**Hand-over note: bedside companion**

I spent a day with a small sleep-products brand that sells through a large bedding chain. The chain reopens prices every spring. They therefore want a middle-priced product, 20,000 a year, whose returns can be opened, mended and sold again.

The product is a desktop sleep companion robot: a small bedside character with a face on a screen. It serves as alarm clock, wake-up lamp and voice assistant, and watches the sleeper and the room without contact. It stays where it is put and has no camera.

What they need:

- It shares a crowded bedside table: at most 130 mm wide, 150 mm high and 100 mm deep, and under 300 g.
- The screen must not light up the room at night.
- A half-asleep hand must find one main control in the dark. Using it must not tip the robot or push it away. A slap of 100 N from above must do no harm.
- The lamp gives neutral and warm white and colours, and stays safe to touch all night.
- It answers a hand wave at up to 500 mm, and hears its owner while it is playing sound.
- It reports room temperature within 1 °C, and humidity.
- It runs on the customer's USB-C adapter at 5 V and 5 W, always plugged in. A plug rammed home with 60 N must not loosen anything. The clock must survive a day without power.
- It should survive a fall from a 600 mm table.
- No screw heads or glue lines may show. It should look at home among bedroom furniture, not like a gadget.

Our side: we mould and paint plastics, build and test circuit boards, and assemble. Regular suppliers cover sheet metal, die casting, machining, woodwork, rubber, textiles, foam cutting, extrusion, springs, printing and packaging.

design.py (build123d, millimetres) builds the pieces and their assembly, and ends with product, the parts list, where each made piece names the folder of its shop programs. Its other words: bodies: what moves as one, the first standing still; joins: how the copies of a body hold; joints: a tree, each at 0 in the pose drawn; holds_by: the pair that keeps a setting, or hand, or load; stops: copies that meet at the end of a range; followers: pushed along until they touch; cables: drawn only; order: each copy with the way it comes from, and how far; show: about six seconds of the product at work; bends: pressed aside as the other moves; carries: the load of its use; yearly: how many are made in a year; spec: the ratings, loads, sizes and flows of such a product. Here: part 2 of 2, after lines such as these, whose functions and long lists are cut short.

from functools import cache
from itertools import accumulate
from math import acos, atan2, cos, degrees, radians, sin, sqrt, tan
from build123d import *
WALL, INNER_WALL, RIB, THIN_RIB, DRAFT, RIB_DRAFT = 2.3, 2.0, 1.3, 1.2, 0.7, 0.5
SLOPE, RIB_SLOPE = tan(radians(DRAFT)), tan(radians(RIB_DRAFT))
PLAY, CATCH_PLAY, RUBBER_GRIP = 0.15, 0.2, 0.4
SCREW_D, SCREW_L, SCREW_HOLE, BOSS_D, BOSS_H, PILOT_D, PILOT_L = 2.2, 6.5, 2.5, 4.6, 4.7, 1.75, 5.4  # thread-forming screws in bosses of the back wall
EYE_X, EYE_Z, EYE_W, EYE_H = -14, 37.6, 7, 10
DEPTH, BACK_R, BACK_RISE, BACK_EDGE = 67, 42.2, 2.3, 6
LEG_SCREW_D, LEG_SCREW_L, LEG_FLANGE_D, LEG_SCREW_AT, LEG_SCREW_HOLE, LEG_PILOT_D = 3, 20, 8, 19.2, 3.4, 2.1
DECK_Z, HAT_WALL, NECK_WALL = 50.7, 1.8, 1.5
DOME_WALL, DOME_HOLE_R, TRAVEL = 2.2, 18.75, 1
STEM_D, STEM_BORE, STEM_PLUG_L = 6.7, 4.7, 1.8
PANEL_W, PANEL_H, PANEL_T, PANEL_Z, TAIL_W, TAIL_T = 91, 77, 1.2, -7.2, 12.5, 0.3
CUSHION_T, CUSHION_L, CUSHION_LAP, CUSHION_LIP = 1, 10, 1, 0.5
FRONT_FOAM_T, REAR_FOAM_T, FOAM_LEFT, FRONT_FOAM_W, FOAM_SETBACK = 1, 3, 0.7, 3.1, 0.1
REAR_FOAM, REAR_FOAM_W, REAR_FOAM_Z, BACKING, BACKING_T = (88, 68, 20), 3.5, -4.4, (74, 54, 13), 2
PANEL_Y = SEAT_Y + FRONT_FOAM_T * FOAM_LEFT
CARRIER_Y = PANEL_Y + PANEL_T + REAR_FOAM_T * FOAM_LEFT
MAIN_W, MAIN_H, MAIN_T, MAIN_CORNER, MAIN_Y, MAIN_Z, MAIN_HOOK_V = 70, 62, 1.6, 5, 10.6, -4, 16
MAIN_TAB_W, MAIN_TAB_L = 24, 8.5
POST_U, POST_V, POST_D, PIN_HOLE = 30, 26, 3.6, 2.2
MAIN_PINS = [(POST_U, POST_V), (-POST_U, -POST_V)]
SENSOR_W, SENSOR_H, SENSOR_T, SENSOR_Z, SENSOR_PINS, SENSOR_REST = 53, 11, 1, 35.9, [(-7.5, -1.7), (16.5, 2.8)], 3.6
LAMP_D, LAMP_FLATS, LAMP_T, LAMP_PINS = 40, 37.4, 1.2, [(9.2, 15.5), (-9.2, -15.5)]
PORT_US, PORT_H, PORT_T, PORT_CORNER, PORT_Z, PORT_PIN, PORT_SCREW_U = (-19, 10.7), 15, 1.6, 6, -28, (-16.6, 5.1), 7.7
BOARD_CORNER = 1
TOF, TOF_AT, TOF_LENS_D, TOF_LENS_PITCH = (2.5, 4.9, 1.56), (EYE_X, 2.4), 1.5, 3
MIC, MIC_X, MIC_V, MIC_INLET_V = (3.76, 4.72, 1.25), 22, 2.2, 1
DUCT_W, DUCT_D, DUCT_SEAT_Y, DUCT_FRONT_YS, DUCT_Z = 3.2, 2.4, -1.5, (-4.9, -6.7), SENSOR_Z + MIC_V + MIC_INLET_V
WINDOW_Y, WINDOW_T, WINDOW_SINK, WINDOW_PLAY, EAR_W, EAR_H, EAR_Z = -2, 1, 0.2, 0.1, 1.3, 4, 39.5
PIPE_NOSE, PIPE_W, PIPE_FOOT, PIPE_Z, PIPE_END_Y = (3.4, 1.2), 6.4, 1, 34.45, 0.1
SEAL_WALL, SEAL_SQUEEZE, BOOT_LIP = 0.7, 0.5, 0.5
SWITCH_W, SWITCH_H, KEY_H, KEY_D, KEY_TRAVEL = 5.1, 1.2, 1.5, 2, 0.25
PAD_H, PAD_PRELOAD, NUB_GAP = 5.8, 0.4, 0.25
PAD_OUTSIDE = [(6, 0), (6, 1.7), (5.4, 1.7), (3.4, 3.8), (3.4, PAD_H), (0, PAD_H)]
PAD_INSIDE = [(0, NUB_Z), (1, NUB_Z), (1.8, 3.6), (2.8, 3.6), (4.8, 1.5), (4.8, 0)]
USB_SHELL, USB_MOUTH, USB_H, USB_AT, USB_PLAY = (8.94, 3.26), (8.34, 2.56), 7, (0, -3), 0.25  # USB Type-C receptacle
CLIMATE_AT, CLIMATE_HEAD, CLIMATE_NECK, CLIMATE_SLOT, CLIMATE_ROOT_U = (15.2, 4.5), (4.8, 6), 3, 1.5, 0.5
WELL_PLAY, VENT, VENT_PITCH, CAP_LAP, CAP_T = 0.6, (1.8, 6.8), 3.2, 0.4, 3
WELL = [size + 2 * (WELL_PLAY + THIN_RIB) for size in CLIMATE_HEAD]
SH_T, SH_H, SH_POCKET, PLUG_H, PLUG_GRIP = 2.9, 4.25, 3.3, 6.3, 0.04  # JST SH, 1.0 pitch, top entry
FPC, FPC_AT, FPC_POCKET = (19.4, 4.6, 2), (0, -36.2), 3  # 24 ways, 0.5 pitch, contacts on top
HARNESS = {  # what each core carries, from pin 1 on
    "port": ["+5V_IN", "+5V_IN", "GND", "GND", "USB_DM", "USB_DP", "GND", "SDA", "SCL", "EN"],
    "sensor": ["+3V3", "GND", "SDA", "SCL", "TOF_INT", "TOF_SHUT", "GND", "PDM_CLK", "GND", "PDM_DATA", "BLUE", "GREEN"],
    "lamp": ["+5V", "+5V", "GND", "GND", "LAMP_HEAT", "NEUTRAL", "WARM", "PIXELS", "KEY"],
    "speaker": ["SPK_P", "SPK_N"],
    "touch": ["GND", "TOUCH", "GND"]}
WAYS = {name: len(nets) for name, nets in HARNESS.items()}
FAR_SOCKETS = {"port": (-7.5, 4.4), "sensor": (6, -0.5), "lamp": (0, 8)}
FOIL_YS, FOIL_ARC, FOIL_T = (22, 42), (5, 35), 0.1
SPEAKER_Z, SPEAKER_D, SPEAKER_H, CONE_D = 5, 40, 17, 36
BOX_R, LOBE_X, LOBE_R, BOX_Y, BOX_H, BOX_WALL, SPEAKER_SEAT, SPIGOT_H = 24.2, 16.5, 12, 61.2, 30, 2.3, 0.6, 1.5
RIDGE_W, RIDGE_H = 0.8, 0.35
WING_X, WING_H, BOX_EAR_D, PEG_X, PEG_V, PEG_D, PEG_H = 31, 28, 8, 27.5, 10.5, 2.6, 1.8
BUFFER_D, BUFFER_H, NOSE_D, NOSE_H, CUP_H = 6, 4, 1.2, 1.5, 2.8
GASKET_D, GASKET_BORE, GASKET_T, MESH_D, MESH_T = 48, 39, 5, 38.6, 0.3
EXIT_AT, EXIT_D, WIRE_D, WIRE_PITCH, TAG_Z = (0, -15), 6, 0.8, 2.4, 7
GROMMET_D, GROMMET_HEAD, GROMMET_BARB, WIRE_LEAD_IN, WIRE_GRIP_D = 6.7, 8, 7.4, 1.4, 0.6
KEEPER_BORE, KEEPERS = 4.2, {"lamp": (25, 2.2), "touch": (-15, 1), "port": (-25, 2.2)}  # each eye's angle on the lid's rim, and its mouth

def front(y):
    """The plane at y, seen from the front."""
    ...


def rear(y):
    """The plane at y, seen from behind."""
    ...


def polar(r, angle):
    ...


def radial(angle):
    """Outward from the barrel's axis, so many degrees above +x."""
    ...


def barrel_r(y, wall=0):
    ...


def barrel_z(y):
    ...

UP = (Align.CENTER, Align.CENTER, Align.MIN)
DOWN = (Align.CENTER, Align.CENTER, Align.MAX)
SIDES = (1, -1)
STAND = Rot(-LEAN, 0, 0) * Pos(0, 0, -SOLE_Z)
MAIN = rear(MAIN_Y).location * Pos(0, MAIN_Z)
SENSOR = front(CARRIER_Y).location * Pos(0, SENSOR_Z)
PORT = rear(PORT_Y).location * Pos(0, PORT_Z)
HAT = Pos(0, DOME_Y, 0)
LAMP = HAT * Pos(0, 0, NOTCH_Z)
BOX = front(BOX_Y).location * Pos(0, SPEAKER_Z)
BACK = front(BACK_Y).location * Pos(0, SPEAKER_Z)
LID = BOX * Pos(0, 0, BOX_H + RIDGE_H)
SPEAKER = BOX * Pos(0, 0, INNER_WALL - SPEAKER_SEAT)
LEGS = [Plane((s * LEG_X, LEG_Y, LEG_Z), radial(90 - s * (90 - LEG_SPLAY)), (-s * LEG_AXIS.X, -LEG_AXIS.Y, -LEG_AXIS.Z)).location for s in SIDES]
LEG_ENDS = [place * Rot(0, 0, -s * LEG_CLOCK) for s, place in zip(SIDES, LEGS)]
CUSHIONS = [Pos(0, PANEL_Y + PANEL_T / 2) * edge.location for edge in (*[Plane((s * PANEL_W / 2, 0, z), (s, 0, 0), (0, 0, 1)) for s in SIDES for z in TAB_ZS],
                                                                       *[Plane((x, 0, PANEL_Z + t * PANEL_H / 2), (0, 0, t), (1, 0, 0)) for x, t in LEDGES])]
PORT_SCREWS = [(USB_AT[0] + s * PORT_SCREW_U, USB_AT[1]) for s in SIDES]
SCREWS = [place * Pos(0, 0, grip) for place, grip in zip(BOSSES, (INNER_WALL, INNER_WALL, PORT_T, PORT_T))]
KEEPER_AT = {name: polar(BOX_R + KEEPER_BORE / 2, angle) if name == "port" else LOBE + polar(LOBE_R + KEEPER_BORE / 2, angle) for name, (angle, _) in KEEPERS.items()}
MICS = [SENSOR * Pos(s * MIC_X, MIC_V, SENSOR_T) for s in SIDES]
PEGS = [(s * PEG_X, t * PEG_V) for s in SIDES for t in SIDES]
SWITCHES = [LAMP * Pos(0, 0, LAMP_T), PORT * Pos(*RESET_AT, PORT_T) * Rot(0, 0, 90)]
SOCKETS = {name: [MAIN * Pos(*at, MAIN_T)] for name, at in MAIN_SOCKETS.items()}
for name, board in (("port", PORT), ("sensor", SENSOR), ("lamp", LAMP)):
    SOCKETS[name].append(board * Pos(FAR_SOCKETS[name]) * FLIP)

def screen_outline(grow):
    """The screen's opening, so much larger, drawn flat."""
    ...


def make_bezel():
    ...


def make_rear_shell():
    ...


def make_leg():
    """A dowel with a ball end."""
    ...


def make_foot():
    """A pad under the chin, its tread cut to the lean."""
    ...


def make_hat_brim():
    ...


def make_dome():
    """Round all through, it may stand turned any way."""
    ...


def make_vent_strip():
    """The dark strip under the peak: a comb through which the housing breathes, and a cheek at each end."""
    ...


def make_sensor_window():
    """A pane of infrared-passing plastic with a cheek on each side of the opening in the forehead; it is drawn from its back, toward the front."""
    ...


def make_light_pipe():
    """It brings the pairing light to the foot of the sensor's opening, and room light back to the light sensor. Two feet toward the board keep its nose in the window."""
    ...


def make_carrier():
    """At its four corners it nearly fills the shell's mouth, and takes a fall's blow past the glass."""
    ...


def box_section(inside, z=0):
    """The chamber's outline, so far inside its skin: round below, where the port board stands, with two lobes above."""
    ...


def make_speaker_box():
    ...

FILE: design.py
def make_speaker_lid():
    """Three open eyes keep the leads off the housing's seam. A ridge of 90 degrees round the middle of its rim starts the ultrasonic weld;
    the lid is drawn standing on that ridge, before it melts and lets the lid down."""
    spigot = BOX_WALL - (BOX_H - SPIGOT_H) * SLOPE + PLAY
    with BuildPart() as lid:
        with BuildSketch():
            add(box_section(BOX_H * SLOPE))
            for name, (angle, mouth) in KEEPERS.items():
                with Locations(Location(KEEPER_AT[name], angle)):
                    Circle(KEEPER_BORE / 2 + RIB)
                    Circle(KEEPER_BORE / 2, mode=Mode.SUBTRACT)
                    Rectangle(KEEPER_BORE, mouth, align=(Align.MIN, Align.CENTER), mode=Mode.SUBTRACT)
        extrude(amount=INNER_WALL, dir=(0, 0, 1))
        extrude(box_section((BOX_WALL - RIDGE_W) / 2), RIDGE_H, dir=(0, 0, -1), taper=45)
        extrude(box_section((BOX_WALL + RIDGE_W) / 2), RIDGE_H, dir=(0, 0, -1), taper=-45, mode=Mode.SUBTRACT)
        extrude(box_section(spigot), SPIGOT_H, dir=(0, 0, -1))
        chamfer(lid.edges().group_by(Axis.Z)[0], 0.3)
        extrude(box_section(spigot + RIB), SPIGOT_H, dir=(0, 0, -1), mode=Mode.SUBTRACT)
        with Locations(EXIT_AT):
            Cylinder(EXIT_D / 2, INNER_WALL, align=UP, mode=Mode.SUBTRACT)
    return lid.part


def make_wire_seal():
    """A barbed plug; each of its two holes narrows to a lip that grips a wire."""
    barb, tip = -INNER_WALL - CATCH_PLAY, -INNER_WALL - 1.5
    with BuildPart() as seal:
        with BuildSketch(Plane.XZ):
            Polygon((0, 1), (GROMMET_HEAD / 2, 1), (GROMMET_HEAD / 2, 0), (GROMMET_D / 2, 0), (GROMMET_D / 2, barb), (GROMMET_BARB / 2, barb), (GROMMET_BARB / 2, barb - 0.3),
                    (EXIT_D / 2 - 0.3, tip), (0, tip), align=None)
        revolve(axis=Axis.Z)
        with GridLocations(WIRE_PITCH, 0, 2, 1):
            Cone(WIRE_GRIP_D / 2, WIRE_LEAD_IN / 2, 1, align=UP, mode=Mode.SUBTRACT)
            Cone(WIRE_LEAD_IN / 2, WIRE_GRIP_D / 2, -tip, align=DOWN, mode=Mode.SUBTRACT)
    return seal.part


def make_box_pad():
    """Its nose gives, and keeps the box from rocking on its two screws."""
    with BuildPart() as pad:
        Cylinder(BUFFER_D / 2, BUFFER_H - NOSE_H, align=DOWN)
        with Locations((0, 0, -BUFFER_H)):
            Cone(NOSE_D / 2, BUFFER_D / 2, NOSE_H, align=UP)
        Cylinder((PEG_D - RUBBER_GRIP) / 2, PEG_H + 0.3, align=DOWN, mode=Mode.SUBTRACT)
    return pad.part


def make_return_pad():
    """Silicone of 50 Shore A. Its web lifts the dome; its nub trips the switch at 0.75 of the stroke, and takes up the rest.
    The finger then feels 3.3 N: 1.7 of the web and 1.6 of the switch."""
    with BuildPart() as pad:
        with BuildSketch(Plane.XZ):
            Polygon(*PAD_OUTSIDE, *PAD_INSIDE, align=None)
        revolve(axis=Axis.Z)
        with Locations((0, 0, PAD_H)):
            Cylinder((STEM_BORE + RUBBER_GRIP) / 2, STEM_PLUG_L, align=UP)
        chamfer(pad.edges().sort_by(Axis.Z)[-1], 0.5)
        Box(1.5, 2 * PAD_OUTSIDE[0][0], PAD_PRELOAD + 0.4, align=UP, mode=Mode.SUBTRACT)  # lets the air out
    return pad.part


def make_microphone_boot():
    """A cup on the microphone, whose lip seals on the mouth of the bezel's duct."""
    cup_h, free_h = MIC[2] + SEAL_WALL, CARRIER_Y - SENSOR_T - DUCT_SEAT_Y + SEAL_SQUEEZE
    with BuildPart() as boot:
        with BuildSketch():
            RectangleRounded(MIC[0] + 2 * SEAL_WALL, MIC[1] + 2 * SEAL_WALL, 0.5)
        extrude(amount=cup_h)
        Box(MIC[0] - RUBBER_GRIP, MIC[1] - RUBBER_GRIP, MIC[2], align=UP, mode=Mode.SUBTRACT)
        with Locations((0, MIC_INLET_V, cup_h)):
            Cone(DUCT_D / 2 + SEAL_WALL + 0.1, DUCT_D / 2 + BOOT_LIP, free_h - cup_h, align=UP)
        with Locations((0, MIC_INLET_V, MIC[2])):
            Cone(DUCT_D / 2 - 0.1, DUCT_D / 2, free_h - MIC[2], align=UP, mode=Mode.SUBTRACT)
    return boot.part


def make_sensor_gasket():
    """A black wall between the distance sensor's emitter and receiver, up to the window."""
    with BuildPart() as gasket:
        with BuildSketch():
            RectangleRounded(TOF[0] + 4 * SEAL_WALL, TOF[1] + 2 * SEAL_WALL, 0.5)
            with GridLocations(0, TOF_LENS_PITCH, 1, 2):
                Circle(TOF_LENS_D / 2 + PLAY, mode=Mode.SUBTRACT)
        extrude(amount=CARRIER_Y - SENSOR_T - WINDOW_Y + SEAL_SQUEEZE)
        Box(TOF[0] - RUBBER_GRIP, TOF[1], TOF[2], align=UP, mode=Mode.SUBTRACT)
    return gasket.part


def make_glass_cushion():
    """A length of soft channel that grips the glass's edge, so that nothing hard touches it; x points outward."""
    slot, outer, ease = (PANEL_T - 0.2) / 2, PANEL_T / 2 + CUSHION_LIP, 0.3
    with BuildPart() as cushion:
        with BuildSketch():
            Polygon((0, 0), (0, slot), (-CUSHION_LAP, slot), (-CUSHION_LAP, outer), (CUSHION_T - ease, outer), (CUSHION_T, outer - ease), (CUSHION_T, 0), align=None)
            mirror(about=Plane.XZ)
        extrude(amount=CUSHION_L / 2, both=True)
    return cushion.part


def make_climate_cap():
    """Closed-cell foam that shuts the climate sensor's well off from the housing's warm air."""
    with BuildPart() as cap:
        with BuildSketch():
            RectangleRounded(*(size + 2 * CAP_LAP for size in WELL), 2)
        extrude(amount=CAP_T)
    return cap.part


def make_front_foam():
    with BuildPart() as foam:
        with BuildSketch():
            add(screen_outline(FOAM_SETBACK + FRONT_FOAM_W))
            add(screen_outline(FOAM_SETBACK), mode=Mode.SUBTRACT)
        extrude(amount=FRONT_FOAM_T, dir=(0, 0, 1))
    return foam.part


def make_rear_foam():
    with BuildPart() as foam:
        with BuildSketch():
            RectangleRounded(*REAR_FOAM)
            offset(amount=-REAR_FOAM_W, mode=Mode.SUBTRACT)
        extrude(amount=REAR_FOAM_T)
    return foam.part


def make_screen_backing():
    """Firm foam just behind the glass, which carries a finger's push to the carrier."""
    with BuildPart() as backing:
        with BuildSketch():
            RectangleRounded(*BACKING)
        extrude(amount=BACKING_T)
    return backing.part


def make_speaker_gasket():
    with BuildPart() as gasket:
        Cylinder(GASKET_D / 2, GASKET_T, align=UP)
        Hole(GASKET_BORE / 2)
    return gasket.part


def make_speaker_mesh():
    with BuildPart() as mesh:
        Cylinder(MESH_D / 2, MESH_T, align=UP)
    return mesh.part


def make_main_board():
    """A tab brings the display's socket down to its tail."""
    with BuildPart() as board:
        with BuildSketch() as outline:
            RectangleRounded(MAIN_W, MAIN_H, MAIN_CORNER)
            with Locations((0, -MAIN_H / 2)):
                Rectangle(MAIN_TAB_W, 2 * MAIN_TAB_L)
            fillet(outline.vertices().filter_by_position(Axis.X, -MAIN_TAB_W / 2, MAIN_TAB_W / 2), BOARD_CORNER)
            with Locations(*MAIN_PINS):
                Circle(PIN_HOLE / 2, mode=Mode.SUBTRACT)
        extrude(amount=MAIN_T)
    return board.part


def make_sensor_board():
    with BuildPart() as board:
        with BuildSketch():
            RectangleRounded(SENSOR_W, SENSOR_H, BOARD_CORNER)
            with Locations(*SENSOR_PINS):
                Circle(PIN_HOLE / 2, mode=Mode.SUBTRACT)
        extrude(amount=SENSOR_T)
    return board.part


def make_lamp_board():
    with BuildPart() as board:
        with BuildSketch():
            Circle(LAMP_D / 2)
            Rectangle(LAMP_FLATS, LAMP_D + 1, mode=Mode.INTERSECT)
            with Locations(*LAMP_PINS):
                Circle(PIN_HOLE / 2, mode=Mode.SUBTRACT)
        extrude(amount=LAMP_T)
    return board.part


def make_port_board():
    """A screw on each side of the USB socket takes the plug's push. The climate sensor's head stands off on a long, narrow neck."""
    (left, right), top, head = PORT_US, PORT_H / 2, [CLIMATE_AT[0] + s * CLIMATE_HEAD[0] / 2 for s in (-1, 1)]
    neck, shoulder, chin = top - CLIMATE_NECK, top - CLIMATE_NECK - CLIMATE_SLOT, top - CLIMATE_HEAD[1]
    with BuildPart() as board:
        with BuildSketch() as outline:
            Polygon((left, -top), (right, -top), (right, shoulder), (CLIMATE_ROOT_U, shoulder), (CLIMATE_ROOT_U, neck), (head[0], neck),
                    (head[0], chin), (head[1], chin), (head[1], top), (left, top), align=None)
            corner, *others = outline.vertices().sort_by_distance((left, -top))
            fillet(others, 0.7)
            fillet(outline.vertices().sort_by_distance(corner)[0], PORT_CORNER)
            with Locations(PORT_PIN):
                Circle(PIN_HOLE / 2, mode=Mode.SUBTRACT)
            with Locations(*PORT_SCREWS):
                Circle(SCREW_HOLE / 2, mode=Mode.SUBTRACT)
        extrude(amount=PORT_T)
    return board.part


# Bought parts

def make_screw():
    with BuildPart() as screw:
        with BuildSketch(Plane.XZ):
            Polygon((0, -SCREW_L), (0.2, -SCREW_L), (SCREW_D / 2, 0.8 * SCREW_D - SCREW_L), (SCREW_D / 2, 0), (2.1, 0), (2.1, 1.1), (1.4, 1.8), (0, 1.8), align=None)
        revolve(axis=Axis.Z)
    return screw.part


def make_leg_screw():
    r = LEG_SCREW_D / 2
    with BuildPart() as screw:
        with BuildSketch(Plane.XZ):
            Polygon((0, -LEG_SCREW_L), (0.1, -LEG_SCREW_L), (r, 2.4 * r - LEG_SCREW_L), (r, 0), (LEG_FLANGE_D / 2, 0), (LEG_FLANGE_D / 2, 0.7),
                    (2.8, 0.9), (2, 2.2), (0, 2.2), align=None)
        revolve(axis=Axis.Z)
        with BuildSketch(Plane.XY.offset(2.2)):
            RegularPolygon(1.3, 6)
        extrude(amount=-1.4, mode=Mode.SUBTRACT)
    return screw.part


def make_display():
    with BuildPart() as display:
        with BuildSketch():
            RectangleRounded(PANEL_W, PANEL_H, 0.5)
        extrude(amount=PANEL_T)
        with Locations((0, -PANEL_H / 2, PANEL_T / 2)):  # root of the tail
            Box(TAIL_W, 1, TAIL_T)
    return display.part


def make_speaker():
    """The cone faces -z; two solder tags stand on the basket."""
    with BuildPart() as speaker:
        with BuildSketch(Plane.XZ):
            Polygon((0, 2), (5, 2.8), (6.5, 5), (15.5, 1.2), (16.5, 0.3), (CONE_D / 2, 1.2), (CONE_D / 2, 0), (SPEAKER_D / 2, 0), (SPEAKER_D / 2, 2.2),
                    (18, 2.2), (13, 8), (10.5, 8), (10.5, 9.5), (11.5, 9.5), (11.5, 15), (10.5, 15), (10.5, SPEAKER_H), (0, SPEAKER_H), align=None)
        revolve(axis=Axis.Z)
        with Locations((*EXIT_AT, TAG_Z)):
            with GridLocations(WIRE_PITCH, 0, 2, 1):
                Box(1.6, 2, 2.5, align=DOWN)
    return speaker.part


def make_distance_sensor():
    with BuildPart() as sensor:
        Box(*TOF, align=UP)
        with Locations((0, 0, TOF[2])):
            with GridLocations(0, TOF_LENS_PITCH, 1, 2):
                Hole(TOF_LENS_D / 2, 0.2)
    return sensor.part


def make_microphone():
    with BuildPart() as microphone:
        Box(*MIC, align=UP)
        with Locations((0, MIC_INLET_V, MIC[2])):
            Hole(0.4, 0.4)
    return microphone.part


def make_switch():
    with BuildPart() as switch:
        Box(SWITCH_W, SWITCH_W, SWITCH_H, align=UP)
        with Locations((0, 0, SWITCH_H - 0.3)):
            Cylinder(KEY_D / 2 + 0.05, 1, align=UP, mode=Mode.SUBTRACT)
            Cylinder(KEY_D / 2 + 0.55, 0.3 + KEY_TRAVEL, align=DOWN, mode=Mode.SUBTRACT)
    return switch.part


def make_switch_key():
    with BuildPart() as key:
        with Locations((0, 0, SWITCH_H - 0.3)):
            Cylinder(KEY_D / 2, KEY_H - SWITCH_H + 0.3, align=UP)
            Cylinder(KEY_D / 2 + 0.5, 0.3, align=DOWN)
    return key.part


def make_usb_socket():
    with BuildPart() as socket:
        with BuildSketch():
            SlotOverall(*USB_SHELL)
        extrude(amount=USB_H)
        with BuildSketch(Plane.XY.offset(USB_H)):
            SlotOverall(*USB_MOUTH)
        extrude(amount=-6.2, mode=Mode.SUBTRACT)
        Box(6.7, 0.7, USB_H - 1.7, align=UP)
    return socket.part


def make_display_socket():
    with BuildPart() as socket:
        Box(*FPC, align=UP)
        with Locations((0, -FPC[1] / 2, FPC[2] / 2)):
            Box(TAIL_W + 0.1, 2 * FPC_POCKET, TAIL_T + 0.2, mode=Mode.SUBTRACT)
    return socket.part


@cache
def make_socket(ways):
    with BuildPart() as socket:
        Box(ways + 2, SH_T, SH_H, align=UP)
        add(make_plug(ways, 0), mode=Mode.SUBTRACT)
    return socket.part


@cache
def make_plug(ways, grip=PLUG_GRIP):
    """As it sits in its socket; a rib on one side keys it."""
    with BuildPart() as plug:
        with Locations((0, 0, SH_H)):
            Box(ways + 2, SH_T, PLUG_H - SH_H, align=UP)
            Box(ways + 1 + grip, SH_T - 1.2 + grip, SH_POCKET, align=DOWN)
            with Locations((0, SH_T / 2 - 0.6)):
                Box(1, 0.6, SH_POCKET, align=DOWN)
    return plug.part


def make_touch_foil():
    with BuildPart() as foil:
        for y in FOIL_YS:
            with BuildSketch(front(y)):
                with BuildLine():
                    outer, inner = (CenterArc((0, barrel_z(y)), barrel_r(y, WALL + t), FOIL_ARC[0], FOIL_ARC[1] - FOIL_ARC[0]) for t in (0, FOIL_T))
                    Line(outer @ 0, inner @ 0)
                    Line(outer @ 1, inner @ 1)
                make_face()
        loft(ruled=True)
    return foil.part


EYE = front(WINDOW_Y).location * Pos(EYE_X, EYE_Z)
PANEL = rear(PANEL_Y).location * Pos(0, PANEL_Z)
DISTANCE_SENSOR = SENSOR * Pos(*TOF_AT, SENSOR_T)
DISPLAY_SOCKET = MAIN * Pos(*FPC_AT, MAIN_T)
WIRE_SEAL = LID * Pos(*EXIT_AT, INNER_WALL)

if __name__ == "__main__":
    leg, cushion, pad, boot = make_leg(), make_glass_cushion(), make_box_pad(), make_microphone_boot()
    microphone, switch, key, screw, leg_screw = make_microphone(), make_switch(), make_switch_key(), make_screw(), make_leg_screw()
    assembly = Compound(children=[
        STAND * make_rear_shell(),  # Rear shell-1
        STAND * make_bezel(),  # Bezel-1
        STAND * make_hat_brim(),  # Hat brim-1
        STAND * HAT * make_dome(),  # Dome-1
        STAND * make_vent_strip(),  # Vent strip-1
        *[STAND * place * leg for place in LEG_ENDS],  # Leg
        *[STAND * place * Pos(0, 0, LEG_SCREW_AT) * leg_screw for place in LEGS],  # Leg screw
        STAND * make_foot(),  # Foot-1
        STAND * EYE * make_sensor_window(),  # Sensor window-1
        STAND * EYE * Pos(0, PIPE_Z - EYE_Z) * make_light_pipe(),  # Light pipe-1
        STAND * front(PANEL_Y).location * make_front_foam(),  # Front foam-1
        STAND * PANEL * make_display(),  # Display-1
        *[STAND * place * cushion for place in CUSHIONS],  # Glass cushion
        STAND * front(CARRIER_Y).location * Pos(0, REAR_FOAM_Z) * make_rear_foam(),  # Rear foam-1
        STAND * front(CARRIER_Y).location * Pos(0, REAR_FOAM_Z) * make_screen_backing(),  # Screen backing-1
        STAND * make_carrier(),  # Carrier-1
        STAND * MAIN * make_main_board(),  # Main board-1
        STAND * DISPLAY_SOCKET * make_display_socket(),  # Display socket-1
        STAND * SENSOR * make_sensor_board(),  # Sensor board-1
        STAND * DISTANCE_SENSOR * make_distance_sensor(),  # Distance sensor-1
        STAND * DISTANCE_SENSOR * make_sensor_gasket(),  # Sensor gasket-1
        *[STAND * place * microphone for place in MICS],  # Microphone
        *[STAND * place * boot for place in MICS],  # Microphone boot
        STAND * LAMP * make_lamp_board(),  # Lamp board-1
        STAND * SWITCHES[0] * Pos(0, 0, -PAD_PRELOAD) * make_return_pad(),  # Return pad-1
        *[STAND * place * switch for place in SWITCHES],  # Switch
        *[STAND * place * key for place in SWITCHES],  # Switch key
        STAND * PORT * make_port_board(),  # Port board-1
        STAND * PORT * Pos(*USB_AT, PORT_T) * make_usb_socket(),  # USB socket-1
        STAND * PORT * Pos(*CLIMATE_AT, -CAP_T) * make_climate_cap(),  # Climate cap-1
        *[STAND * place * screw for place in SCREWS],  # Screw
        STAND * BOX * make_speaker_box(),  # Speaker box-1
        STAND * SPEAKER * make_speaker(),  # Speaker-1
        STAND * LID * make_speaker_lid(),  # Speaker lid-1
        STAND * WIRE_SEAL * make_wire_seal(),  # Wire seal-1
        *[STAND * BOX * Pos(at) * pad for at in PEGS],  # Box pad
        STAND * BOX * Pos(0, 0, -GASKET_T) * make_speaker_gasket(),  # Speaker gasket-1
        STAND * BACK * make_speaker_mesh(),  # Speaker mesh-1
        STAND * make_touch_foil(),  # Touch foil-1
        *[STAND * place * make_socket(WAYS["port"]) for place in SOCKETS["port"]],  # Port socket
        *[STAND * place * make_plug(WAYS["port"]) for place in SOCKETS["port"]],  # Port plug
        *[STAND * place * make_socket(WAYS["sensor"]) for place in SOCKETS["sensor"]],  # Sensor socket
        *[STAND * place * make_plug(WAYS["sensor"]) for place in SOCKETS["sensor"]],  # Sensor plug
        *[STAND * place * make_socket(WAYS["lamp"]) for place in SOCKETS["lamp"]],  # Lamp socket
        *[STAND * place * make_plug(WAYS["lamp"]) for place in SOCKETS["lamp"]],  # Lamp plug
        STAND * SOCKETS["speaker"][0] * make_socket(WAYS["speaker"]),  # Speaker socket-1
        STAND * SOCKETS["speaker"][0] * make_plug(WAYS["speaker"]),  # Speaker plug-1
        STAND * SOCKETS["touch"][0] * make_socket(WAYS["touch"]),  # Touch socket-1
        STAND * SOCKETS["touch"][0] * make_plug(WAYS["touch"]),  # Touch plug-1
    ])


def spot(place, *point):
    """A point of a part, as the product stands."""
    return list((STAND * place * Pos(*point)).position)


def way(*direction, place=Pos()):
    """A direction of the housing or of a part, as the product stands."""
    return list(Vector(spot(place, *direction)) - Vector(spot(place, 0, 0, 0)))


def lead(d, finish, *stations):
    """A cable through stations, each (place, point, direction)."""
    return {"d": d, "finish": finish, "through": [["housing", spot(place, *point), way(*direction, place=place)] for place, point, direction in stations]}


def row(count, pitch):
    return [(k - (count - 1) / 2) * pitch for k in range(count)]


def cores(name):
    """Each core of a harness: its place across the plug, and its colour."""
    return [(u, "red rubber" if net[0] == "+" else "black rubber" if net == "GND" else "white rubber") for u, net in zip(row(WAYS[name], 1), HARNESS[name])]


def out_of(socket, u=0):
    return socket, (u, 0, PLUG_H), (0, 0, 1)


def into(socket, u=0):
    return socket, (u, 0, PLUG_H), (0, 0, -1)


def via(point, direction):
    return Pos(), point, direction


def in_loop(x, z, along_x, along_z):
    """A station of a service loop, which lies flat in front of the speaker's lid."""
    return (x, LOOP_Y, z), (along_x, 0, along_z)


def in_keeper(name):
    return tuple((LID * Pos(KEEPER_AT[name])).position), (0, 1, 0)


def bundle(name, *stations):
    """A harness from the main board to its far socket. Between the plugs its cores are taped round the first two, and run through stations, each (point, direction)."""
    leads, count = [], WAYS[name]
    for k, (u, colour) in enumerate(cores(name)):
        at = polar(CORE_D / 2, 180 * k) if k < 2 else polar(1.5 * CORE_D, 360 * k / (count - 2))
        side, last, path = Vector(1, 0, 0), Vector(0, 1, 0), []
        for point, direction in stations:
            heading = Vector(direction).normalized()
            side, last = side - (last + heading) * (side.dot(heading) / (1 + last.dot(heading))), heading
            path.append(via(Vector(point) + side * at.X + heading.cross(side) * at.Y, direction))
        leads.append(lead(CORE_D, colour, out_of(SOCKETS[name][0], u), *path, into(SOCKETS[name][1], u)))
    return leads


def made(folder, material, finish, **more):
    return {"folder": folder, "material": material, "finish": finish, **more}


def bought(name, finish, grams, **more):
    return {"bought": name, "finish": finish, "grams": grams, **more}


def put(*copies, towards=None, travel=25):
    return {"put": list(copies), **({"from": towards, "travel": travel} if towards else {})}


def numbered(name, count):
    return [f"{name}-{k + 1}" for k in range(count)]


BEHIND, AHEAD, ABOVE, BELOW = way(0, 1, 0), way(0, -1, 0), way(0, 0, 1), way(0, 0, -1)
CORE_D, LOOP_Y, TAIL_WAYS, TAIL_PITCH, TAIL_BENDS, TAIL_ROOT_Z = 0.7, 26.5, 24, 0.5, (1.6, 2.5), PANEL_Z - PANEL_H / 2 - 0.5
TAIL_Z = TAIL_ROOT_Z - TAIL_BENDS[0]
TAIL_YS = PANEL_Y + PANEL_T / 2, MAIN_Y + MAIN_T + FPC[2] / 2
FOIL_Y, FOIL_ANGLE = sum(FOIL_YS) / 2, sum(FOIL_ARC) / 2
WHITE, OPAL = "#dcdcda plastic", "#dedfd2 opal plastic"
SWITCH = "tactile switch TS-1187A, 5.1 x 5.1 x 1.5, 1.6 N, 12 V 50 mA"

product = {
    "name": "Desktop sleep companion robot",
    "yearly": 20000,
    "pieces": {
        "Rear shell": made("rear_shell", "PC", WHITE),
        "Bezel": made("bezel", "PC", WHITE),
        "Hat brim": made("hat_brim", "PC", OPAL),
        "Dome": made("dome", "PC", OPAL),
        "Vent strip": made("vent_strip", "ABS", "#222222 plastic"),
        "Leg": made("leg", "maple", "#b8976e varnished maple"),
        "Foot": made("foot", "rubber EPDM", "black rubber"),
        "Sensor window": made("sensor_window", "PC", "#0c0a0c infrared-passing plastic"),
        "Light pipe": made("light_pipe", "PC", "clear"),
        "Carrier": made("carrier", "ABS", "grey plastic"),
        "Glass cushion": made("glass_cushion", "silicone", "grey rubber"),
        "Front foam": made("front_foam", "foam", "grey foam"),
        "Rear foam": made("rear_foam", "foam", "dark grey foam"),
        "Screen backing": made("screen_backing", "foam", "black foam"),
        "Sensor gasket": made("sensor_gasket", "silicone", "black rubber"),
        "Microphone boot": made("microphone_boot", "silicone", "black rubber"),
        "Return pad": made("return_pad", "silicone", "white rubber"),
        "Speaker box": made("speaker_box", "ABS", "black plastic"),
        "Speaker lid": made("speaker_lid", "ABS", "black plastic"),
        "Wire seal": made("wire_seal", "silicone", "grey rubber"),
        "Box pad": made("box_pad", "rubber EPDM", "grey rubber"),
        "Speaker gasket": made("speaker_gasket", "foam", "dark grey foam"),
        "Speaker mesh": made("speaker_mesh", "fabric", "grey fabric"),
        "Climate cap": made("climate_cap", "foam", "dark grey foam"),
        "Main board": made("main_board", "FR4", "green"),
        "Sensor board": made("sensor_board", "FR4", "green"),
        "Lamp board": made("lamp_board", "FR4", "white"),
        "Port board": made("port_board", "FR4", "green"),
        "Screw": {"bought": f"TAPPING {SCREW_D}x{SCREW_L}"},

        "Leg screw": bought(f"flange-head wood screw {LEG_SCREW_D} x {LEG_SCREW_L}, TX10", "zinc steel", 1.2,
                            threads=[{"male": True, "d": LEG_SCREW_D, "pitch": -1.35, "from": [0, 0, -1.5], "to": [0, 0, -LEG_SCREW_L]}]),
        "Display": bought("e-paper display GDEY042T81, 4.2 inch, 400 x 300, black and white, 3.3 V 0.03 W, with 24-way tail", "#9a9a9a plastic", 16),
        "Speaker": bought("speaker 40 mm, 4 ohm 3 W", "zinc steel", 32),
        "Distance sensor": bought("time-of-flight sensor VL53L1X, 940 nm, 3.3 V", "black plastic", 0.1),
        "Microphone": bought("MEMS microphone MP45DT02, top port, 3.3 V", "nickel", 0.1),
        "Switch": bought(SWITCH, "nickel", 0.1),
        "Switch key": bought(SWITCH, "brass", 0.02),
        "USB socket": bought("USB-C socket GT-USB-7051B, 16 pins, upright, 7 high, 5 V 3 A", "nickel", 0.6),
        "Display socket": bought("flat-cable connector F32Q-1A7H1-11024, 24 ways, top contact", "#d8cfb4 plastic", 0.4),
        "Touch foil": bought("self-adhesive copper foil 25 x 20", "copper", 0.4),
        **{f"{name.title()} socket": bought(f"JST SH header BM{ways:02}B-SRSS-TB, 1 A", "#e6dfc8 plastic", 0.03 * ways) for name, ways in WAYS.items()},
        **{f"{name.title()} plug": bought(f"JST SH plug SHR-{ways:02}V-S, 1 A", "white plastic", 0.02 * ways) for name, ways in WAYS.items()},
    },
    "bodies": {"housing": ["Rear shell-1"], "dome": ["Dome-1", "Return pad-1"], "button key": ["Switch key-1"], "reset key": ["Switch key-2"]},
    # To open it, press the chin hooks through their windows, pry at the notch, and swing the chin forward off the top hooks. The foot then slides out,
    # and the hat pulls off once its rear hooks are pressed inward through the shell's mouth.
    # Window, light pipe, display, sensor board, vent strip and foot are shut in by their neighbours. The lamp board lies on heat-conducting tape, so that the roof spreads its heat.
    "joins": [
        ["Bezel-1", "Rear shell-1", "snap"], ["Hat brim-1", "Rear shell-1", "snap"], ["Carrier-1", "Bezel-1", "snap"],
        ["Main board-1", "Carrier-1", "snap"], ["Return pad-1", "Dome-1", "press"], *[[copy, "Display-1", "press"] for copy in numbered("Glass cushion", len(CUSHIONS))],
        ["Sensor gasket-1", "Distance sensor-1", "press"], *[[f"Microphone boot-{k}", f"Microphone-{k}", "press"] for k in (1, 2)],
        ["Front foam-1", "Bezel-1", "glue"], ["Rear foam-1", "Carrier-1", "glue"], ["Screen backing-1", "Carrier-1", "glue"],
        ["Speaker-1", "Speaker box-1", "glue"], ["Speaker lid-1", "Speaker box-1", "weld"], ["Wire seal-1", "Speaker lid-1", "press"],
        ["Speaker gasket-1", "Speaker box-1", "glue"], *[[copy, "Speaker box-1", "press"] for copy in numbered("Box pad", 4)],
        ["Speaker mesh-1", "Rear shell-1", "glue"], ["Touch foil-1", "Rear shell-1", "glue"], ["Lamp board-1", "Rear shell-1", "glue"], ["Climate cap-1", "Rear shell-1", "glue"],
        *[[f"{name.title()} socket-1", "Main board-1", "solder"] for name in (*WAYS, "display")],
        *[[f"{name.title()} socket-2", f"{name.title()} board-1", "solder"] for name in FAR_SOCKETS],
        *[[copy, "Sensor board-1", "solder"] for copy in ("Distance sensor-1", "Microphone-1", "Microphone-2")],
        ["Switch-1", "Lamp board-1", "solder"], ["Switch-2", "Port board-1", "solder"], ["USB socket-1", "Port board-1", "solder"],
        *[[f"{name.title()} plug-{k + 1}", f"{name.title()} socket-{k + 1}", "press"] for name in WAYS for k in range(len(SOCKETS[name]))],
    ],
    # It has no powered axis: the dome is its one button, and a pin works the reset.
    "joints": [
        {"name": "button", "type": "slide", "on": "housing", "moves": "dome", "at": spot(HAT, 0, 0, DECK_Z), "axis": BELOW, "range": [0, TRAVEL],
         "holds_by": ["Return pad-1", "Lamp board-1"]},
        {"name": "button switch", "type": "slide", "on": "housing", "moves": "button key", "at": spot(SWITCHES[0], 0, 0, SWITCH_H), "axis": BELOW, "range": [0, KEY_TRAVEL]},
        {"name": "reset", "type": "slide", "on": "housing", "moves": "reset key", "at": spot(SWITCHES[1], 0, 0, SWITCH_H), "axis": AHEAD, "range": [0, KEY_TRAVEL]},
    ],
    "stops": [{"joint": "button", "at": 0, "between": ["Dome-1", "Hat brim-1"]}, {"joint": "button", "at": TRAVEL, "between": ["Dome-1", "Lamp board-1"]}],
    "followers": [{"joint": "button switch", "between": ["Switch key-1", "Return pad-1"], "toward": -1}],
    "bends": [["Return pad-1", "Lamp board-1"]],  # the pad keeps its free shape, its base sunk into the board by as much as its web gives
    # Rails: 5 V from the USB-C socket, by the port harness (two cores a pole) to the resettable fuse at the main board's socket.
    # With everything on it draws 1 A (logic 0.15, white LEDs 0.3, colour LEDs 0.18, amplifier 0.36), and 0.2 A more while the radio sends.
    # Fuse, copper and harnesses are sized for 1.5 A.
    # 5 V feeds the amplifier (speaker pair), the lamp's two channels of 0.15 A and the twelve colour LEDs (lamp harness). The main board switches the channels and
    # carries their dropper resistors, so that the white light leaves only 0.7 W under the dome; by the lamp's thermistor it dims the lamp from 60 C on.
    # 3.3 V 0.5 A from the main board's regulator feeds the radio module, the clock and its backup capacitor, the display (tail), the distance sensor, light sensor,
    # microphones and pairing light (sensor harness); the climate sensors have a regulator of their own on the port board. Button and thermistor come by the lamp harness,
    # the reset and the climate sensors' bus by the port harness, the touch foil by its own lead. There is no motor, and so no stop circuit.
    # One I2C bus: distance 0x29, climate 0x44, light 0x45, port board's temperature 0x48, clock 0x52.
    # Each lead between the halves is held at the speaker's lid, in an eye or in the wire seal, and has a loop of 75 to 85 from there to its plug
    "cables": [
        *bundle("port", in_loop(24, -26, 0, -1), in_loop(14, -36, -1, 0), in_loop(4, -26, 0, 1), in_loop(11, -12, 0.8, 0.7), in_loop(19.5, -7.3, 1, 0.3), in_keeper("port"),
                ((23, 38, -10.5), (-0.3, 0.5, -0.8)), ((14, 42, -21), (-1, 0.2, -0.5))),
        *bundle("lamp", in_loop(14, 17, -1, 0), in_loop(-3, 17, -1, 0), in_loop(-8, 22, 0, 1), in_loop(-3, 27, 1, 0), in_loop(24, 23.8, 1, -0.1), in_keeper("lamp"),
                ((28.5, 38, 28), (-0.4, 0.4, 0.8)), ((20, 40, 33), (-1, 0, 0.1)), ((7, 32, 32), (-0.8, -0.6, 0))),
        *[lead(CORE_D, colour, out_of(SOCKETS["sensor"][0], u), via((6 - u, 23, 25), (0, 0, 1)), via((6 - u, 23, 32), (0, 0, 1)), via((6 - u, 18, 37), (0, -1, 0)),
               into(SOCKETS["sensor"][1], u)) for u, colour in cores("sensor")],
        *[lead(WIRE_D, finish, out_of(SOCKETS["speaker"][0], s / 2), via((19, 24 - s / 2, 2), (-1, 0, 0)), via((-15, 24 - s / 2, 2), (-1, 0, 0)),
               via((-21, 23 - s / 2, -4), (0, 0, -1)), via((-7, 22 - s / 2, -10), (1, 0, 0)),
               (WIRE_SEAL, (-s * WIRE_PITCH / 2, 0, 1), (0, 0, -1)), (WIRE_SEAL, (-s * WIRE_PITCH / 2, 0, -2 * INNER_WALL), (0, 0, -1)),
               (SPEAKER, (EXIT_AT[0] - s * WIRE_PITCH / 2, EXIT_AT[1], TAG_Z), (0, 0, -1))) for s, finish in zip(SIDES, ("red rubber", "black rubber"))],
        lead(WIRE_D, "yellow rubber", out_of(SOCKETS["touch"][0]),
             *[via(*station) for station in (in_loop(19, 6.5, -1, 0), in_loop(-2, 6.5, -1, 0), in_loop(-5.5, 10, 0, 1), in_loop(-2, 13.5, 1, 0),
                                             in_loop(25.5, 13.5, 1, 0), in_keeper("touch"))],
             via((35, 36, 14.5), (1, 0, 0.2)), via(radial(FOIL_ANGLE) * barrel_r(FOIL_Y, WALL + FOIL_T) + Vector(0, FOIL_Y, barrel_z(FOIL_Y)), radial(FOIL_ANGLE))),
        *[lead(TAIL_T, "#c07820 plastic", via((x, TAIL_YS[0], TAIL_ROOT_Z), (0, 0, -1)), via((x, TAIL_YS[0] + TAIL_BENDS[0], TAIL_Z), (0, 1, 0)),
               via((x, TAIL_YS[1] - TAIL_BENDS[1], TAIL_Z), (0, 1, 0)), via((x, TAIL_YS[1], TAIL_Z + TAIL_BENDS[1]), (0, 0, 1)),
               (DISPLAY_SOCKET, (-x, FPC_POCKET - FPC[1] / 2, FPC[2] / 2), (0, 1, 0))) for x in row(TAIL_WAYS, TAIL_PITCH)],
    ],
    # Port board and lamp board go into the shell with their harnesses on, whose free plugs hang out of its mouth; the leads are then slipped into the lid's eyes.
    # The face stands beside the shell like an open door, its main board's sockets in full view, and takes the four plugs; as it is shut, the loops lie down on the lid.
    "order": [
        {"group": "port board", "steps": [put("Port board-1"), put("USB socket-1", towards=BEHIND), put("Switch-2", "Switch key-2", towards=BEHIND), put("Port socket-2", towards=AHEAD),
                                          put("Port plug-2", towards=AHEAD)]},
        {"group": "speaker", "steps": [put("Speaker box-1"), put("Speaker-1", towards=AHEAD, travel=40), put("Speaker lid-1", towards=AHEAD), put("Wire seal-1", towards=AHEAD),
                                       put("Speaker gasket-1", towards=BEHIND), put(*numbered("Box pad", 4), towards=BEHIND)]},
        {"group": "sensor board", "steps": [put("Sensor board-1"), put("Distance sensor-1", "Microphone-1", "Microphone-2", towards=AHEAD), put("Sensor socket-2", towards=BEHIND),
                                            put("Sensor gasket-1", "Microphone boot-1", "Microphone boot-2", towards=AHEAD)]},
        {"group": "main board", "steps": [put("Main board-1"), put(*[f"{name.title()} socket-1" for name in (*WAYS, "display")], towards=BEHIND)]},
        {"group": "lamp board", "steps": [put("Lamp board-1"), put("Switch-1", "Switch key-1", towards=ABOVE), put("Lamp socket-2", towards=BELOW), put("Lamp plug-2", towards=BELOW)]},
        {"group": "dome", "steps": [put("Dome-1"), put("Return pad-1", towards=BELOW)]},
        {"group": "carrier", "steps": [put("Carrier-1"), put("Rear foam-1", "Screen backing-1", towards=AHEAD)]},
        {"group": "display", "steps": [put("Display-1"), *[put(f"Glass cushion-{k + 1}", towards=way(1, 0, 0, place=place), travel=10) for k, place in enumerate(CUSHIONS)]]},
        {"group": "face", "steps": [put("Bezel-1"), *[put(copy, towards=BEHIND) for copy in ("Sensor window-1", "Light pipe-1", "Front foam-1", "@display", "@sensor board")],
                                    put("@carrier", towards=BEHIND), put("@main board", towards=BEHIND), put("Sensor plug-1", "Sensor plug-2", towards=BEHIND)]},
        put("Rear shell-1"),
        *[put(f"Leg-{k + 1}", towards=way(0, 0, -1, place=place)) for k, place in enumerate(LEGS)],
        *[{"put": [f"Leg screw-{k + 1}"], "path": [way(0, 0, LEG_SCREW_L + 10, place=place), way(0, -DEPTH, 0)]} for k, place in enumerate(LEGS)],
        put("Speaker mesh-1", "Touch foil-1", towards=AHEAD, travel=75),
        put("@port board", towards=AHEAD, travel=75),
        put("Screw-3", "Screw-4", "Climate cap-1", towards=AHEAD, travel=75),
        put("@lamp board", towards=ABOVE),
        put("@speaker", towards=AHEAD, travel=75),
        put("Screw-1", "Screw-2", towards=AHEAD, travel=75),
        put("Foot-1", towards=AHEAD),
        {"group": "wired face", "steps": [put("@face"), put(*[f"{name.title()} plug-1" for name in WAYS if name != "sensor"], towards=BEHIND)]},
        put("@wired face", towards=AHEAD, travel=40),
        put("Vent strip-1", towards=ABOVE),
        put("@dome", towards=ABOVE),
        put("Hat brim-1", towards=ABOVE, travel=45),
    ],
    "show": [{"move": {"button": TRAVEL}, "seconds": 0.7}, {"move": {"button": 0}, "seconds": 0.5}, {"light": True, "seconds": 2.5},
             *[{"move": {"button": to}, "seconds": 0.4} for to in (TRAVEL, 0, TRAVEL, 0)], {"light": False, "seconds": 0.7}],
    "carries": [{"on": ["Dome-1"], "newtons": 5}],
    "spec": {"size": [115, None, 135], "grams": 260, "volts": 5, "watts": 5,  # 135 high with the face upright; as it leans it stands 133
             "loads": [{"on": "Dome-1", "newtons": 100, "way": BELOW}, {"on": "USB socket-1", "newtons": 60, "way": AHEAD}]},  # a slap on the hat, a plug rammed home
}
